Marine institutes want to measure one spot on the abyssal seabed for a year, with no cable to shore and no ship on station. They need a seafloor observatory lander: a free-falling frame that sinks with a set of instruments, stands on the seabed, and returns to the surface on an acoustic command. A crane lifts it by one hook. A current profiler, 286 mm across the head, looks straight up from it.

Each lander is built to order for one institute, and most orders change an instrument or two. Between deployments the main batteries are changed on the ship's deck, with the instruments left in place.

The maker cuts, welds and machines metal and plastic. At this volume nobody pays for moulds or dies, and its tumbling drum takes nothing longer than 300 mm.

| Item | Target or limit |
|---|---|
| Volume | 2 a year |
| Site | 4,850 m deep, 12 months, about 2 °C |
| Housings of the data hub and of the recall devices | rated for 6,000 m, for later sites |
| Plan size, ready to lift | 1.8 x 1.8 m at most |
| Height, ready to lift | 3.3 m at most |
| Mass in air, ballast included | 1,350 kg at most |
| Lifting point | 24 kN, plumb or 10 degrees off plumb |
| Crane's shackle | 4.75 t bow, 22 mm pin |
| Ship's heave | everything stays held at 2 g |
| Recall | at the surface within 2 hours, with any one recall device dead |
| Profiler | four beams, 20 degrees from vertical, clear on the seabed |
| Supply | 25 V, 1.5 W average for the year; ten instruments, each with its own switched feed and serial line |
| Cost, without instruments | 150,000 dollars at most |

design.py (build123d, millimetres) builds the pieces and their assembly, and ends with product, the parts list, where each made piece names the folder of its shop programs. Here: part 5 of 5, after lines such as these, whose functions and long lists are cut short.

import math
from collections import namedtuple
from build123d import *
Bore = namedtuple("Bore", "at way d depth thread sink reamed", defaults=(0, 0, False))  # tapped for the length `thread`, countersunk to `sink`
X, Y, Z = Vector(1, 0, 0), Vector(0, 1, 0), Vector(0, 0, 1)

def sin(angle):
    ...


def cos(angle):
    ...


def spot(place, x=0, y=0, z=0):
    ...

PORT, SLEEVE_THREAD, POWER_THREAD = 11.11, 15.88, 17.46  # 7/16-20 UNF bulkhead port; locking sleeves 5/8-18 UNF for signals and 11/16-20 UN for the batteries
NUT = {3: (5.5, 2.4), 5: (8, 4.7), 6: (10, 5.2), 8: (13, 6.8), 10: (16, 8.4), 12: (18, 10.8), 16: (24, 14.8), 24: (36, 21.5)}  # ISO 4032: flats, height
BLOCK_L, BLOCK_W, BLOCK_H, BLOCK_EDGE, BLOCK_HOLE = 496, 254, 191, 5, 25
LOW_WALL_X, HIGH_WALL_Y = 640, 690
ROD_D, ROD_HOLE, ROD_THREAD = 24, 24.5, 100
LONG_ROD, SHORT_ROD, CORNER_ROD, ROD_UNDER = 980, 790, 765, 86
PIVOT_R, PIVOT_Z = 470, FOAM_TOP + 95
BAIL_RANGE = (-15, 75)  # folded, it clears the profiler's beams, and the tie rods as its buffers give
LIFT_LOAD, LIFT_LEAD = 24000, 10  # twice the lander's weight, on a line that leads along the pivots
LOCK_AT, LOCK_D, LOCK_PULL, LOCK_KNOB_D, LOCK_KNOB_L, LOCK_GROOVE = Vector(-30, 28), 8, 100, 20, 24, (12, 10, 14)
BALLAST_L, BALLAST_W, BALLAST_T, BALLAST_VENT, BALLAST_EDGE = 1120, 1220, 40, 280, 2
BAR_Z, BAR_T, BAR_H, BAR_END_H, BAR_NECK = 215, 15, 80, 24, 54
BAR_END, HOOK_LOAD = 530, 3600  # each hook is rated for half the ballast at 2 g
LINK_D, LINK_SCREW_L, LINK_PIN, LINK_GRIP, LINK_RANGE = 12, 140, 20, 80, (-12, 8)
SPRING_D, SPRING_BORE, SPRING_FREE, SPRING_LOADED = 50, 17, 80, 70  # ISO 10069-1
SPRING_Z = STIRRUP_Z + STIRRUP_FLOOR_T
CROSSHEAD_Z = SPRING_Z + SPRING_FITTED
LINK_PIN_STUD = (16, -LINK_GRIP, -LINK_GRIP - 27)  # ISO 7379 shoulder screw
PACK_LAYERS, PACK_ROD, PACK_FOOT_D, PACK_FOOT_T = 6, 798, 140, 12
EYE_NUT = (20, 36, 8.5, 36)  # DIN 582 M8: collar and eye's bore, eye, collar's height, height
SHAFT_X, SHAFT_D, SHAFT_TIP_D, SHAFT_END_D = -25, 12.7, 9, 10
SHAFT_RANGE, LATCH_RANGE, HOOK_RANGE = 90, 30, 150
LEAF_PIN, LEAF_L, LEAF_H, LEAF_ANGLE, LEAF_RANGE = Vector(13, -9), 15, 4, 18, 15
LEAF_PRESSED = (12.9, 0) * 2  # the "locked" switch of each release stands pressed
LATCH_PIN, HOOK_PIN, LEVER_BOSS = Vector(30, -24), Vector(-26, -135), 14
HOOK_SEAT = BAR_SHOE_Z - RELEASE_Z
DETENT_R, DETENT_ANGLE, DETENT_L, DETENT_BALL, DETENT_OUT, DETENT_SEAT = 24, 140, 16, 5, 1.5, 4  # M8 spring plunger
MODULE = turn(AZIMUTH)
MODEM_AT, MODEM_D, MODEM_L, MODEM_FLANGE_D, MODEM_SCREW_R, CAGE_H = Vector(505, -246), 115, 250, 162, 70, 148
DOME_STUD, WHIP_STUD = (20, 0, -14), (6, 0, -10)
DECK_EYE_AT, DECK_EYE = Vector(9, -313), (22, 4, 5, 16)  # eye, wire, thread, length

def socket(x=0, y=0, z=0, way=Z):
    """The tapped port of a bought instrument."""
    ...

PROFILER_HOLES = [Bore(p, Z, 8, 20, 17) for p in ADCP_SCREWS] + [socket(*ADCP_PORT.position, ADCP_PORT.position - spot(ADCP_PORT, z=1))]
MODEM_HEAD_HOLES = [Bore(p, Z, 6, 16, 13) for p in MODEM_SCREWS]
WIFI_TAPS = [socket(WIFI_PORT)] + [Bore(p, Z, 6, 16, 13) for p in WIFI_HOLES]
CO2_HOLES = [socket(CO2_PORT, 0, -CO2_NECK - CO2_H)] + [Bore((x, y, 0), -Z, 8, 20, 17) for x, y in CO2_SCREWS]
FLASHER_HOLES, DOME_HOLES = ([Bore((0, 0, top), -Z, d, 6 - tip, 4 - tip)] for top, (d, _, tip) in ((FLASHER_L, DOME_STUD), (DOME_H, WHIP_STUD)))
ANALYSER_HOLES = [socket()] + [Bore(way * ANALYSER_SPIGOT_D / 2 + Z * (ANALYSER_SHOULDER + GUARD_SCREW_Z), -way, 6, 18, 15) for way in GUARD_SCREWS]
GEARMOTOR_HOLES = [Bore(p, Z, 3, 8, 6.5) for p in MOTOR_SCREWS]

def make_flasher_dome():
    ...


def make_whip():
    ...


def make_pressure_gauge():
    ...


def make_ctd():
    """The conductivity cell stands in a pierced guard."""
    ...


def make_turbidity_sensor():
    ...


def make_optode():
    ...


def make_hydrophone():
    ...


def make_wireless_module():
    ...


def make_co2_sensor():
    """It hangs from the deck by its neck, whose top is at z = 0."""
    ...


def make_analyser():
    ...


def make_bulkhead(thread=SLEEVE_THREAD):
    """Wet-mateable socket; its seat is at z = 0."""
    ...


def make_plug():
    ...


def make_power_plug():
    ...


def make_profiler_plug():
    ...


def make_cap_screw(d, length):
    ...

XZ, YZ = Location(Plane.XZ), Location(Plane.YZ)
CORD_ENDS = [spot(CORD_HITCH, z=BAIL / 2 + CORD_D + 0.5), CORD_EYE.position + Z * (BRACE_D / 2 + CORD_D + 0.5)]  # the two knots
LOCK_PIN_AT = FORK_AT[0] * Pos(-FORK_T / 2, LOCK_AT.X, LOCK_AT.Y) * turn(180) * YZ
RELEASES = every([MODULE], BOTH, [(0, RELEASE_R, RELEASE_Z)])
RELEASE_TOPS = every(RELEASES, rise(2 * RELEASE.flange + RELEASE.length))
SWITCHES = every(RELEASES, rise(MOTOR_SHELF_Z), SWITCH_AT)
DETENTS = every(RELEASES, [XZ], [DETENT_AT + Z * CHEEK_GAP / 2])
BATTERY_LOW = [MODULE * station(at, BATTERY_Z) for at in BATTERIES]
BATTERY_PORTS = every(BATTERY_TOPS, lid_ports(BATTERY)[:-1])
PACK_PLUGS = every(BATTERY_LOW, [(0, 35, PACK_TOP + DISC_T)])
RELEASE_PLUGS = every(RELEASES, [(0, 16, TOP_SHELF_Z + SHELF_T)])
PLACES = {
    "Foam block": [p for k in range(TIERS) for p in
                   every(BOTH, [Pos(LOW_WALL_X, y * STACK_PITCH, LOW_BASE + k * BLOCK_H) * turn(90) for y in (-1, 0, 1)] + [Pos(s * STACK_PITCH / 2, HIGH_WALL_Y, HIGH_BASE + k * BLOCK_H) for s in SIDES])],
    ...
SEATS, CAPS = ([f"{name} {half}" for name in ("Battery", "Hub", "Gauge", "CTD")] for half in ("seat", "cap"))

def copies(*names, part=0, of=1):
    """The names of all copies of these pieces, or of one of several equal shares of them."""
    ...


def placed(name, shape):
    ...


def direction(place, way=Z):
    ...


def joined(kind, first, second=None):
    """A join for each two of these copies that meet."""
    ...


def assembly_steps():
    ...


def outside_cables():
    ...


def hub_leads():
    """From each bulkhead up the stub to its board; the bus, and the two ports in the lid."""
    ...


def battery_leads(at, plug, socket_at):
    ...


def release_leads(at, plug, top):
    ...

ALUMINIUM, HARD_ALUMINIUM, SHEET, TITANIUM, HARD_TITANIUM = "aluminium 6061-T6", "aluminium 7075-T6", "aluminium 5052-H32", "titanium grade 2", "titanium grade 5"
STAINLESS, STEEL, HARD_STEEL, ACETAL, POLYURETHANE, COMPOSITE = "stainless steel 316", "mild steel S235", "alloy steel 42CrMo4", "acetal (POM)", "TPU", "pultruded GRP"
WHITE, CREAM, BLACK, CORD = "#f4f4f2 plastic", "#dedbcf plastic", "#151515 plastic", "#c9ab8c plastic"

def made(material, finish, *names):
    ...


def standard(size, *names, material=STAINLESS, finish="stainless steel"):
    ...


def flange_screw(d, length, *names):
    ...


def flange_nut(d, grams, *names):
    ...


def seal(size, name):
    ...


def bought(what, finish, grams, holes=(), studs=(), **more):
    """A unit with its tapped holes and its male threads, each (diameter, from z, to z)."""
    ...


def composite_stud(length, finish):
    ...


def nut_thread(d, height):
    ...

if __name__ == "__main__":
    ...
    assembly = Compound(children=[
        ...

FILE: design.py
        *placed("Flasher dome", make_flasher_dome()),  # Flasher dome
        *placed("Whip", make_whip()),  # Whip
        *placed("Analyser", make_analyser()),  # Analyser
        *placed("Pressure gauge", make_pressure_gauge()),  # Pressure gauge
        *placed("CTD", make_ctd()),  # CTD
        *placed("Turbidity sensor", make_turbidity_sensor()),  # Turbidity sensor
        *placed("Optode", make_optode()),  # Optode
        *placed("Hydrophone", make_hydrophone()),  # Hydrophone
        *placed("Wireless module", make_wireless_module()),  # Wireless module
        *placed("Wireless screw", make_cap_screw(6, 35)),  # Wireless screw
        *placed("CO2 sensor", make_co2_sensor()),  # CO2 sensor
        *placed("Sensor socket", make_bulkhead()),  # Sensor socket
        *placed("Hub plug", make_plug()),  # Hub plug
        *placed("Service plug", make_plug()),  # Service plug
        *placed("Power plug", make_power_plug()),  # Power plug
        *placed("Battery plug", make_power_plug()),  # Battery plug
        *placed("Sensor plug", make_plug()),  # Sensor plug
        *placed("Profiler plug", make_profiler_plug()),  # Profiler plug
    ])

    stem, (sleeve, power_sleeve) = [(PORT, 0, -12)], ([Bore((0, 0, 8), Z, d, 18, 18)] for d in (SLEEVE_THREAD, POWER_THREAD))
    bulkhead = lambda poles, thread: bought(f"wet-mateable titanium bulkhead socket, {poles}, 7/16-20, 300 V 10 A, 700 bar", "titanium", 24, studs=stem + [(thread, 8, 18)], material=TITANIUM)
    valve = bought("pressure relief and purge valve, 7/16-20", "titanium", 22, studs=stem, material=TITANIUM)
    damper = "rotary vane damper with fork lever, oil-filled and pressure-compensated, 200 N m s/rad, 160 N m, with relief at 120 N m both ways"
    profiler, modem, flasher = "acoustic current profiler 300 kHz, 20 to 50 V, 6000 m", "acoustic modem 24 V 40 W, 6000 m", "radio beacon with xenon flasher and own cells, 7300 m"
    gearmotor, switch = "DC gear motor 32 mm with keyed shaft, 12 V 6 W, 1181:1, 4 N m", "snap-action switch with lever, 30 V 0.1 A"
    detent = "spring plunger M8 with acetal body and ceramic ball, 20 to 35 N"
    frame_tubes = ("Leg", "Side rail", "End rail", "Beam", "Cross beam", "Outrigger", "Long shelf", "Short shelf", "Post", "Post tie", "Knee brace")
    bail_pieces = ("Bail foot", "Bail leg", "Rafter", "Long cross", "Lower cross", "Upper cross", "Gusset", "Lifting eye")
    top_pieces = ("Top side rail", "Top end rail", "Corner brace", "Brace foot")
    mast_pieces = ("Mast", "Lower spider", "Upper spider", "Arm web", "Star plate", "Spoke plate", "Mast peg")
    stirrup_pieces = ("Stirrup floor", "Stirrup cheek")
    moving = {"ballast": copies("Ballast", "Locator", "Link screw", "Stop sleeve", "Crosshead", "Link spring"),
              "stirrup": copies(*stirrup_pieces, "Link spacer", "Link pin", "Link pin washer", "Link pin nut"), "bar": copies("Ballast bar", "Bar shoe", "Bar shoe bolt", "Bar shoe nut"),
              "bail": copies(*bail_pieces, "Pivot bush"), "damper": copies("Damper lever"), "lock": copies("Lock pin")}
    for k in range(2):
        moving[f"shaft {k + 1}"] = copies("Release shaft", "Tee pin", "Shaft ring", "Shaft backup", "Shaft clip", "Key", "Cam", "Cam arm", "Set screw", "Gearmotor output", part=k, of=2)
        moving[f"latch {k + 1}"], moving[f"hook {k + 1}"] = map(list, zip(copies("Latch", "Hook", part=k, of=2), copies("Lever bush", part=k, of=2)))
        moving[f"detent {k + 1}"] = [f"Detent ball-{k + 1}"]
    moving.update({f"switch {k}": [lever] for k, lever in enumerate(copies("Switch lever"), 1)})
    listed = {copy for body in moving.values() for copy in body}
    unlocked = {f"{name} {k}": value for k in (1, 2) for name, value in (("shaft", SHAFT_RANGE), ("latch", LATCH_RANGE), ("hook", HOOK_RANGE))}
    product = {
        "name": "Deep-sea seafloor observatory lander",
        "yearly": 2,
        "pieces": {
            **made(ALUMINIUM, "aluminium", *frame_tubes, *bail_pieces, *top_pieces, *mast_pieces, "Fork", "Lock fork", "Foot pad", "Release plate", "Hoop", "Upright", "Pillar", "Spacer", "Shelf", "Crush sleeve", "Frame sleeve", "Pack foot"),
            **made(SHEET, "aluminium", "Stay", "Beacon bracket", "Hub chassis"),
            **made(SHEET, "dark grey paint", "Flasher bracket"),
            **made(HARD_ALUMINIUM, "#5c5140 aluminium", "Battery tube", "Battery base", "Battery lid"),
            **made(HARD_TITANIUM, "#8a8474 titanium", "Hub tube", "Hub base", "Hub lid", "Release tube", "Release base", "Release lid"),
            **made(TITANIUM, "#8a8474 titanium", "Split clamp", "Cheek", "Cheek stay", "Clevis pin", "Release shaft", "Hook", "Latch"),
            **made(STAINLESS, "stainless steel", "Pivot pin", "Bearing cover", "Cam"),
            **made(STEEL, "dark grey paint", "Ballast", "Locator", "Ballast bar", *stirrup_pieces, "Crosshead"),
            **made(HARD_STEEL, "dark grey paint", "Stop sleeve"),
            **made(POLYURETHANE, "#8f9194 rubber", "Buffer"),
            **made("PVC", WHITE, "Sleeve", "Link spacer"),
            "Reagent guard": {"folder": "reagent_guard", "material": "PVC", "finish": "#ecebf4 plastic", "inside": BLACK},
            **made("HDPE", CREAM, "Deck"),
            **made("HDPE", WHITE, "Modem plate"),
            **made(ACETAL, CREAM, *SEATS, *CAPS),
            **made(ACETAL, WHITE, "Rod seat", "Rod cap", "Flasher saddle", "Pivot bush", "Shaft bush", "Lever bush", "Module pad", "Mast pad", "Release pad", "Pack plate", "Chassis disc",
                   "Foot shoe", "Bar shoe", "Lock pin"),
            **made(ACETAL, BLACK, "Beacon clip", "Turbidity saddle", "Optode saddle", "Tie seat", "Tie cap"),
            **made("FR4", "green", "Release board", "Controller board", "Port board"),
            "Foam block": bought("syntactic buoyancy block, 7000 m, 545 kg/m3", "#f4552b paint", 13000, material="glass microspheres in epoxy"),
            "Long rod": composite_stud(LONG_ROD, WHITE),
            "Short rod": composite_stud(SHORT_ROD, WHITE),
            "Corner rod": composite_stud(CORNER_ROD, "#e6d69a plastic"),
            **dict.fromkeys(("Lower rod nut", "Upper rod nut"), bought("glass-fibre nut M24", WHITE, 27, nut_thread(ROD_D, NUT[ROD_D][1]), material=COMPOSITE)),
            "Rod washer": bought("glass-fibre washer 25 x 44 x 4", WHITE, 8, material=COMPOSITE),
            "Bail cord": bought("shock cord 6 mm, 720 mm free, 65 N at 1310 mm", CORD, 35, material="rubber NR"),
            "Damper": bought(damper, "#55585c aluminium", 800),
            "Damper lever": bought(damper, "stainless steel", 420),
            "Link spring": bought(f"polyurethane spring ISO 10069-1 {SPRING_D}x{SPRING_BORE}x{SPRING_FREE}, 90 Shore A, 4.6 kN at {SPRING_LOADED} mm", "#c8a028 rubber", 170, material=POLYURETHANE),
            "Detent": bought(detent, BLACK, 1, studs=[(8, 0, DETENT_L)]),
            "Detent ball": bought(detent, WHITE, 0.2),
            "Profiler": bought(profiler, "#f2bd12 paint", 13000, PROFILER_HOLES),
            "Profiler head": bought(profiler, "#0c0c0c paint", 9000),
            "Beam rim": bought(profiler, "#77797c plastic", 10),
            "Beam face": bought(profiler, "#141416 rubber", 40),
            "Head anode": bought(profiler, "zinc", 12),
            "Modem": bought(modem, "titanium", 5500, [socket(z=-MODEM_L)]),
            "Modem head": bought(modem, BLACK, 2400, MODEM_HEAD_HOLES),
            "Satellite beacon": bought("satellite beacon with own cells, 7500 m", "#1b1a1c paint", 1000, [socket()]),
            "Flasher": bought(flasher, "#77777c paint", 1500, FLASHER_HOLES),
            "Flasher dome": bought(flasher, "#d8c9a0 clear", 120, DOME_HOLES, [DOME_STUD]),
            "Whip": bought(flasher, "stainless steel", 30, studs=[WHIP_STUD], material="stainless spring steel 301", flexible=True),
            "Analyser": bought("lab-on-chip analyser for alkalinity, carbon and pH, 24 V 2 W", "#3b3d42 plastic", 11000, ANALYSER_HOLES),
            "Reagent bags": bought("set of reagent and waste bags on a hanger", "#b9bcc2 plastic", 4000),
            "Pressure gauge": bought("precision pressure recorder, 625 bar, 24 V", "titanium", 9000, [socket()]),
            "CTD": bought("conductivity and temperature recorder, 24 V", "titanium", 3700, [socket()]),
            "Turbidity sensor": bought("turbidity sensor 150 NTU, 24 V", BLACK, 1300, [socket()]),
            "Optode": bought("oxygen optode, 24 V", "titanium", 280, [socket()]),
            "Hydrophone": bought("self-recording hydrophone 20 Hz to 200 kHz with 512 GB store and serial port, 24 V", "#2a2a2c paint", 950, [socket()]),
            "Wireless module": bought("potted wireless link, 24 V", WHITE, 900, WIFI_TAPS),
            "CO2 sensor": bought("CO2 sensor with pump, 24 V 8 W", CREAM, 8500, CO2_HOLES),
            "Battery pack": bought("primary lithium pack, 84 D cells, 25 V 156 Ah, with fuses, diodes, protection and thermistor", "#2f5fa8 plastic", 8900),
            "Release pack": bought("primary lithium pack, 12 D cells, 10.8 V 52 Ah, with fuse, diodes, protection and thermistor", "#2f5fa8 plastic", 1280),
            "Gearmotor": bought(gearmotor, "steel", 380, GEARMOTOR_HOLES),
            "Gearmotor output": bought(gearmotor, "steel", 12),
            "Switch": bought(switch, BLACK, 2),
            "Switch lever": bought(switch, "stainless steel", 0.18),
            "Thrust bearing": bought("needle thrust bearing with washers, 12.7 x 24 x 4", "steel", 9),
            "Transducer": bought("acoustic transducer 12 kHz with matching transformer, 7/16-20 stem", "black rubber", 320, studs=stem),
            # The batteries' connectors have two poles and a larger sleeve, and mate with no sensor's; their live halves have the sockets, not the pins.
            **dict.fromkeys(("Hub socket", "Sensor socket"), bulkhead("4 poles", SLEEVE_THREAD)),
            "Release socket": bulkhead("6 poles", SLEEVE_THREAD),
            "Power socket": bulkhead("2 pins", POWER_THREAD),
            "Battery socket": bought("wet-mateable hard-anodised aluminium bulkhead socket, 2 sockets, 7/16-20, 300 V 10 A, 700 bar", "#5c5140 aluminium", 17,
                                     studs=stem + [(POWER_THREAD, 8, 18)], material=HARD_ALUMINIUM),
            "Relief valve": bought("hard-anodised aluminium pressure relief and purge valve, 7/16-20", "#5c5140 aluminium", 14, studs=stem, material=HARD_ALUMINIUM),
            **dict.fromkeys(("Hub valve", "Purge valve"), valve),
            **dict.fromkeys(("Hub plug", "Sensor plug"), bought("keyed wet-mateable plug with locking sleeve, 4 poles, 300 V 10 A", "#d8281e plastic", 35, sleeve)),
            "Power plug": bought("keyed wet-mateable plug with locking sleeve, 2 sockets, 300 V 10 A", "#d8281e plastic", 45, power_sleeve),
            "Battery plug": bought("keyed wet-mateable plug with locking sleeve, 2 pins, 300 V 10 A", "#d8281e plastic", 45, power_sleeve),
            "On-off plug": bought("keyed shorting plug with locking sleeve, 6 poles, 300 V 10 A", "#d8281e plastic", 35, sleeve),
            "Service plug": bought("keyed blanking cap with locking sleeve", "#d8281e plastic", 30, sleeve),
            "Lid plug": bought("keyed in-line plug and socket, 8 ways, 5 A", BLACK, 3),
            "Profiler plug": bought("keyed wet-mateable plug with large locking sleeve, 300 V 10 A", "#e8302a plastic", 90, sleeve),
            "Handle": bought("bridge handle, 90 mm centres", BLACK, 45, material="PA6-GF30"),
            "Card spacer": bought("spacer 6 x 3.2 x 8", WHITE, 0.2, material="PA6"),
            "Backup ring": bought("backup ring 98 x 2.7 x 1.3, 90 Shore", "black rubber", 1.4, material="rubber NBR"),
            "Hub backup ring": bought("backup ring 108 x 2.7 x 1.3, 90 Shore", "black rubber", 1.5, material="rubber NBR"),
            "Battery backup ring": bought("backup ring 144 x 2.7 x 1.3, 90 Shore", "black rubber", 2, material="rubber NBR"),
            "Shaft backup": bought("scarf-cut backup ring 9.9 x 1.4 x 1.3", WHITE, 0.14, material="PTFE", flexible=True),
            "Key": bought("parallel key DIN 6885 AB 3x3x12", "steel", 0.8, material="steel C45"),
            "Tee pin": bought("ground silicon nitride pin 5.02 x 20", "#3a3a3c plastic", 1.3, material="silicon nitride ceramic"),
            "Pack eye": bought("eye nut DIN 582 M8", "zinc steel", 45, nut_thread(8, EYE_NUT[2]), material=STEEL),
            "Deck eye": bought("eye screw M5x16", "stainless steel", 9, studs=[(DECK_EYE[2], 0, -DECK_EYE[3])], material=STAINLESS),
            "Anode": bought("bolt-on zinc anode 0.8 kg", "zinc", 820, material="zinc"),
            "Cap anode": bought("zinc button anode 40 x 20", "zinc", 170, material="zinc"),
            "Trim weight": bought("bolt-on zinc disc anode 160 x 50", "zinc", 7100, material="zinc"),
            "Link pin": bought("shoulder screw ISO 7379 20x80, M16", "zinc steel", 305, studs=[LINK_PIN_STUD]),
            # Screws in tapped metal are set with thread-locking compound and the composite nuts with resin; neither is listed
            **standard("DIN6799 9", "E-clip", "Shaft clip", material=TITANIUM, finish="titanium"),
            "Clip washer": bought("large nylon washer ISO 7093, 8.4 x 24 x 2", WHITE, 0.9, material="PA6"),
            **flange_nut(5, 2, "Bar shoe nut"),
            **flange_nut(8, 7, "Flasher nut", "Clip nut"),
            **flange_screw(5, 30, "Bar shoe bolt"),
            **flange_screw(6, 35, "Modem screw"),
            **flange_screw(6, 50, "Rod clamp screw"),
            **flange_screw(8, 100, "Saddle screw"),
            **flange_screw(8, 35, "Profiler screw"),
            **flange_screw(8, 50, "Foot screw"),
            **flange_screw(8, 60, "Clamp screw"),
            **flange_screw(8, 80, "Tie bolt", "Flasher screw"),
            **standard("ISO7040 M10", "Anode nut", "Module nut", "Trim nut", "Bracket nut"),
            **standard("ISO7040 M16", "Link pin nut", material=STEEL, finish="zinc steel"),
            **standard("ISO10511 M3", "Card nut"),
            **standard("ISO7040 M5", "Chassis nut", "Disc nut"),
            **standard("ISO7040 M6", "Hanger nut"),
            **standard("ISO7040 M8", "Stay nut", "Deck nut", "Plate nut", "Pack nut"),
            **standard("ISO10642 M3x8", "Motor screw"),
            **standard("ISO10642 M10x30", "Lift screw"),
            **standard("ISO10642 M6x30", "Arm screw"),
            **standard("ISO10642 M8x35", "Pillar screw", "Deck screw"),
            **standard("ISO10642 M8x40", "Bracket screw"),
            **standard("ISO10642 M8x60", "Plate screw"),
            **standard("ISO2338 5x20", "Cam arm", "Stop dowel"),
            **standard("ISO4017 M10x120", "Module bolt"),
            **standard("ISO4017 M10x170", "Trim bolt"),
            **standard("ISO4017 M10x70", "Bracket bolt"),
            **standard("ISO4017 M10x90", "Anode bolt"),
            **standard("ISO4017 M12x140", "Link screw", material="bolt steel 23MnB4", finish="zinc steel"),
            **standard("ISO4017 M8x35", "Release bolt", "Band bolt", material=TITANIUM, finish="titanium"),
            **standard("ISO4017 M8x40", "Stay bolt"),
            **standard("ISO4017 M8x45", "Clip bolt"),
            **standard("ISO4017 M8x75", "Stop bolt"),
            **standard("ISO4026 M4x6", "Set screw"),
            **standard("ISO4026 M8x25", "Jack plug", material="PA6", finish=WHITE),
            **standard("ISO4762 M2x10", "Switch screw"),
            **standard("ISO4762 M3x30", "Card screw"),
            **standard("ISO4762 M5x12", "Chassis screw"),
            **standard("ISO4762 M5x16", "Disc screw"),
            **standard("ISO4762 M5x30", "Cover screw"),
            **standard("ISO4762 M5x40", "Hub screw", material=TITANIUM, finish="titanium"),
            **standard("ISO4762 M5x40", "Battery screw", material="PEEK", finish="#b8a888 plastic"),
            **standard("ISO4762 M5x40", "Bonding screw"),
            **standard("ISO4762 M5x50", "Battery lid screw", material="PEEK", finish="#b8a888 plastic"),
            **standard("ISO4762 M6x20", "Handle screw", material="PEEK", finish="#b8a888 plastic"),
            **standard("ISO4762 M6x25", "Shoe screw"),
            **standard("ISO4762 M6x30", "Anode screw"),
            **standard("ISO4762 M6x65", "Damper screw"),
            **standard("ISO4762 M6x35", "Wireless screw"),
            **standard("ISO4762 M8x35", "Spoke screw"),
            **standard("ISO4762 M8x45", "Cage bolt"),
            **standard("ISO4762 M8x50", "Arm bolt"),
            **standard("ISO7089 M16", "Link pin washer", material=STEEL, finish="zinc steel"),
            **standard("ISO7089 M8", "Plate washer"),
            **standard("ISO7380 M5x16", "Pin screw"),
            **standard("ISO7380 M6x16", "Guard screw"),
            **standard("ISO7380 M6x50", "Brace screw"),
            **standard("NYLON M8", "Release washer", material="PA6", finish=WHITE),
            **seal("105x3", "Release face ring"),
            **seal("108x3.5", "Hub piston ring"),
            **seal("115x3", "Hub face ring"),
            **seal("144x3.5", "Battery piston ring"),
            **seal("150x3", "Battery face ring"),
            **seal("9.8x1.8", "Shaft ring"),
            **seal("98x3.5", "Release piston ring"),
            **standard("ROD M5x484", "Chassis rod"),
            **standard("ROD M6x188", "Hanger"),
            **standard("ROD M8x60", "Pillar stud"),
            **standard(f"ROD M8x{PACK_ROD}", "Pack rod"),
        },
        "bodies": {"ballast": moving.pop("ballast"), "lander": [copy for copy in copies(*PLACES) if copy not in listed], **moving},
        "joins": [
            # TIG welds throughout; the grade 2 cheeks are welded to the grade 5 release base with ERTi-2 filler, under an argon shield
            *joined("weld", copies(*frame_tubes, "Fork", "Lock fork", "Foot pad", "Release plate")), *joined("weld", copies(*bail_pieces)), *joined("weld", copies(*mast_pieces)),
            *joined("weld", copies("Top side rail"), copies("Top end rail", "Corner brace")), *joined("weld", copies("Brace foot"), copies("Corner brace")),
            *joined("weld", copies("Cheek"), copies("Release base", "Cheek stay")), *joined("weld", copies("Locator"), copies("Ballast")), *joined("weld", copies(*stirrup_pieces)),
            *joined("press", copies("Pivot bush"), copies("Bail foot")), *joined("press", copies("Shaft bush"), copies("Release base")),
            *joined("press", copies("Lever bush"), copies("Latch", "Hook")), *joined("press", copies("Cam arm"), copies("Cam")), *joined("press", copies("Stop dowel"), copies("Bearing cover")),
            *joined("press", copies("Tee pin"), copies("Release shaft")), ["Reagent bags-1", "Hanger-1", "linked"], ["Bail cord-1", "Corner brace-4", "tie"],
            *joined("clamp", copies(*SEATS, *CAPS), copies("Battery tube", "Reagent guard", "Analyser", "Hub tube", "Pressure gauge", "CTD")),
            *joined("clamp", copies("Turbidity saddle", "Optode saddle", "Flasher saddle"), copies("Turbidity sensor", "Optode", "Flasher")),
            *joined("clamp", copies("Tie seat", "Tie cap"), copies("Post", "Upright")),
            *joined("clamp", copies("Rod seat", "Rod cap"), copies("Hydrophone", "Upright")), *joined("clamp", copies("Beacon clip"), copies("Satellite beacon")),
            *joined("clamp", copies("Split clamp"), copies("Release tube", "Release base", "Release lid")),
        ],
        "joints": [
            {"name": "ascent", "type": "slide", "on": "ballast", "moves": "lander", "at": [0, 0, BALLAST_T], "axis": [0, 0, 1], "range": [0, 600], "after": unlocked, "comes_out": True, "holds_by": "load"},
            {"name": "link", "type": "slide", "on": "ballast", "moves": "stirrup", "at": [0, 0, SPRING_Z], "axis": [0, 0, 1], "range": list(LINK_RANGE), "after": unlocked, "holds_by": "load"},
            {"name": "bar", "type": "hinge", "on": "stirrup", "moves": "bar", "at": [0, 0, BAR_Z], "axis": direction(MODULE, X), "slack": True, "after": {**unlocked, "ascent": 600}},
            {"name": "lock", "type": "slide", "on": "lander", "moves": "lock", "at": list(LOCK_PIN_AT.position), "axis": direction(LOCK_PIN_AT), "range": [0, LOCK_PULL], "comes_out": True},
            {"name": "bail", "type": "hinge", "on": "lander", "moves": "bail", "at": [0, 0, PIVOT_Z], "axis": direction(MODULE, -X), "range": list(BAIL_RANGE),
             "after": {"lock": LOCK_PULL}, "holds_by": ["Lock pin-1", "Bail foot-1"]},
            {"name": "damper", "type": "hinge", "on": "lander", "moves": "damper", "at": [0, 0, PIVOT_Z], "axis": direction(MODULE, -X)},
            *[joint for k, at in enumerate(RELEASES, 1) for joint in (
                {"name": f"shaft {k}", "type": "hinge", "on": "lander", "moves": f"shaft {k}", "at": list(spot(at, SHAFT_X)), "axis": [0, 0, 1], "range": [0, SHAFT_RANGE]},
                {"name": f"latch {k}", "type": "hinge", "on": "lander", "moves": f"latch {k}", "at": list(spot(at * XZ, *LATCH_PIN)), "axis": direction(at, -Y), "range": [0, LATCH_RANGE],
                 "after": {f"shaft {k}": SHAFT_RANGE}, "holds_by": [f"Latch-{k}", f"Tee pin-{k}"]},
                {"name": f"hook {k}", "type": "hinge", "on": "lander", "moves": f"hook {k}", "at": list(spot(at * XZ, *HOOK_PIN)), "axis": direction(at, Y), "range": [0, HOOK_RANGE],
                 "after": {f"shaft {k}": SHAFT_RANGE, f"latch {k}": LATCH_RANGE}, "holds_by": [f"Hook-{k}", f"Latch-{k}"]})],
            *[{"name": f"switch {k}", "type": "hinge", "on": "lander", "moves": f"switch {k}", "at": list(spot(at, *LEAF_PIN)), "axis": [0, 0, -1], "range": [-pressed, LEAF_RANGE - pressed]}
              for k, (at, pressed) in enumerate(zip(SWITCHES, LEAF_PRESSED), 1)],
            *[{"name": f"detent {k}", "type": "slide", "on": "lander", "moves": f"detent {k}", "at": list(at.position), "axis": direction(at), "range": [0, DETENT_OUT]} for k, at in enumerate(DETENTS, 1)],
        ],
        "stops": [
            *[{"joint": "bail", "at": end, "between": ["Bail foot-1", "Buffer-1"]} for end in BAIL_RANGE],
            *[{"joint": "link", "at": end, "between": ["Stirrup cheek-1", "Crosshead-1"]} for end in LINK_RANGE],
            *[{"joint": f"shaft {k + 1}", "at": end, "between": [f"Cam arm-{k + 1}", dowel]} for k in range(2) for end, dowel in zip((0, SHAFT_RANGE), copies("Stop dowel", part=k, of=2))],
            *[{"joint": f"{lever.lower()} {k + 1}", "at": end, "between": [f"{lever}-{k + 1}", copies("Clevis pin", part=k, of=2)[pin]]} for k in range(2) for lever, end, pin in (("Latch", LATCH_RANGE, 1), ("Hook", HOOK_RANGE, 2))],
        ],
        "followers": [{"joint": f"switch {k + 1}", "between": [lever, f"Cam-{k // 2 + 1}"], "toward": -1} for k, lever in enumerate(copies("Switch lever"))]
                     + [{"joint": f"detent {k}", "between": [f"Detent ball-{k}", f"Hook-{k}"], "toward": -1} for k in (1, 2)],
        "couples": [{"follows": "damper", "drive": "bail", "ratio": 1, "between": ["Damper lever-1", "Bail foot-2"]}],
        "springs": [{"copy": "Bail cord-1", "from": ["bail", list(CORD_ENDS[0])], "to": ["lander", list(CORD_ENDS[1])]},
                    {"copy": "Link spring-1", "from": ["ballast", [0, 0, CROSSHEAD_Z]], "to": ["stirrup", [0, 0, SPRING_Z]]}],
        "drives": [{"joint": f"shaft {k}", "by": [f"Gearmotor-{k}", f"Gearmotor output-{k}"], "rated": 4, "peak": 6, "speed": 30} for k in (1, 2)],
        "tools": [{"on": f"Hook-{k}", "at": list(spot(at, z=HOOK_SEAT)), "payload_kg": 370} for k, at in enumerate(RELEASES, 1)],

        # Main rail: two battery housings, 25 V, each through a 5 A fuse and Schottky diodes on the hub's controller board, so that neither feeds a fault in the other or in its cable.
        # That board logs to a 32 GB card, and a coin cell keeps its clock. Each board steps 25 V down to 3.3.
        # Three port boards on its bus each switch four fused 25 V outputs of 2 A with a serial line: profiler, modem, CTD, pressure gauge, optode,
        # turbidity sensor, hydrophone, wireless module, CO2 sensor with its pump, and analyser, one moulded cable each; two ports are spare.
        # The hydrophone records for itself, and sends the hub only its levels. Two ports in the hub's lid, each with its ground, serve the satellite beacon and a laptop.
        # Each release: its own 10.8 V pack, fused at 2 A, through the on-off plug to its board; one bridge drives the gearmotor, limited to 0.58 A or 6 N m,
        # and a second sends the 14 W reply. The board reads the transducer through a 12 kHz filter, the "locked" and "open" switches and a tilt switch;
        # its clock, on a coin cell, times the codes and keeps a back-up release date, which is set and read by a serial line in the on-off socket.
        # A date that has passed at switch-on is ignored. No two sockets of the board are alike. The beacons have their own cells.
        # There is no stop button: pulling both batteries' plugs cuts the hub, and a plug pulled at a battery is dead. Pulling an on-off plug cuts that release's drive.
        "cables": [*outside_cables(), *hub_leads(), *[lead for unit in zip(BATTERY_LOW, PACK_PLUGS, BATTERY_PORTS) for lead in battery_leads(*unit)],
                   *[lead for unit in zip(RELEASES, RELEASE_PLUGS, RELEASE_TOPS) for lead in release_leads(*unit)]],
        "order": assembly_steps(),
        "show": [
            {"move": {"lock": LOCK_PULL}, "seconds": 0.4},
            {"move": {"bail": BAIL_RANGE[1]}, "seconds": 1.2},
            {"move": {"shaft 1": SHAFT_RANGE, "shaft 2": SHAFT_RANGE}, "seconds": 1},
            {"move": {"latch 1": LATCH_RANGE, "latch 2": LATCH_RANGE}, "seconds": 0.4},
            {"move": {"hook 1": HOOK_RANGE, "hook 2": HOOK_RANGE}, "seconds": 0.7},
            {"move": {"link": LINK_RANGE[0]}, "seconds": 0.2},
            {"move": {"ascent": 600}, "seconds": 1.6},
            {"move": {"bail": 0}, "seconds": 1.2},
        ],
        # The mass is an estimate: about 850 kg for the lander and 360 kg of ballast.
        "spec": {"grams": 1210000, "volts": 25, "size": [2 * LOW_WALL_X + BLOCK_W, 2 * HIGH_WALL_Y + BLOCK_W, None],
                 "loads": [*[{"on": "Lifting eye-1", "newtons": LIFT_LOAD, "way": direction(MODULE, Vector(sin(lead), 0, cos(lead)))} for lead in (0, LIFT_LEAD)],
                           *[{"on": f"Hook-{k}", "newtons": HOOK_LOAD, "way": [0, 0, -1], "at": list(spot(at, z=HOOK_SEAT))} for k, at in enumerate(RELEASES, 1)]]},
    }
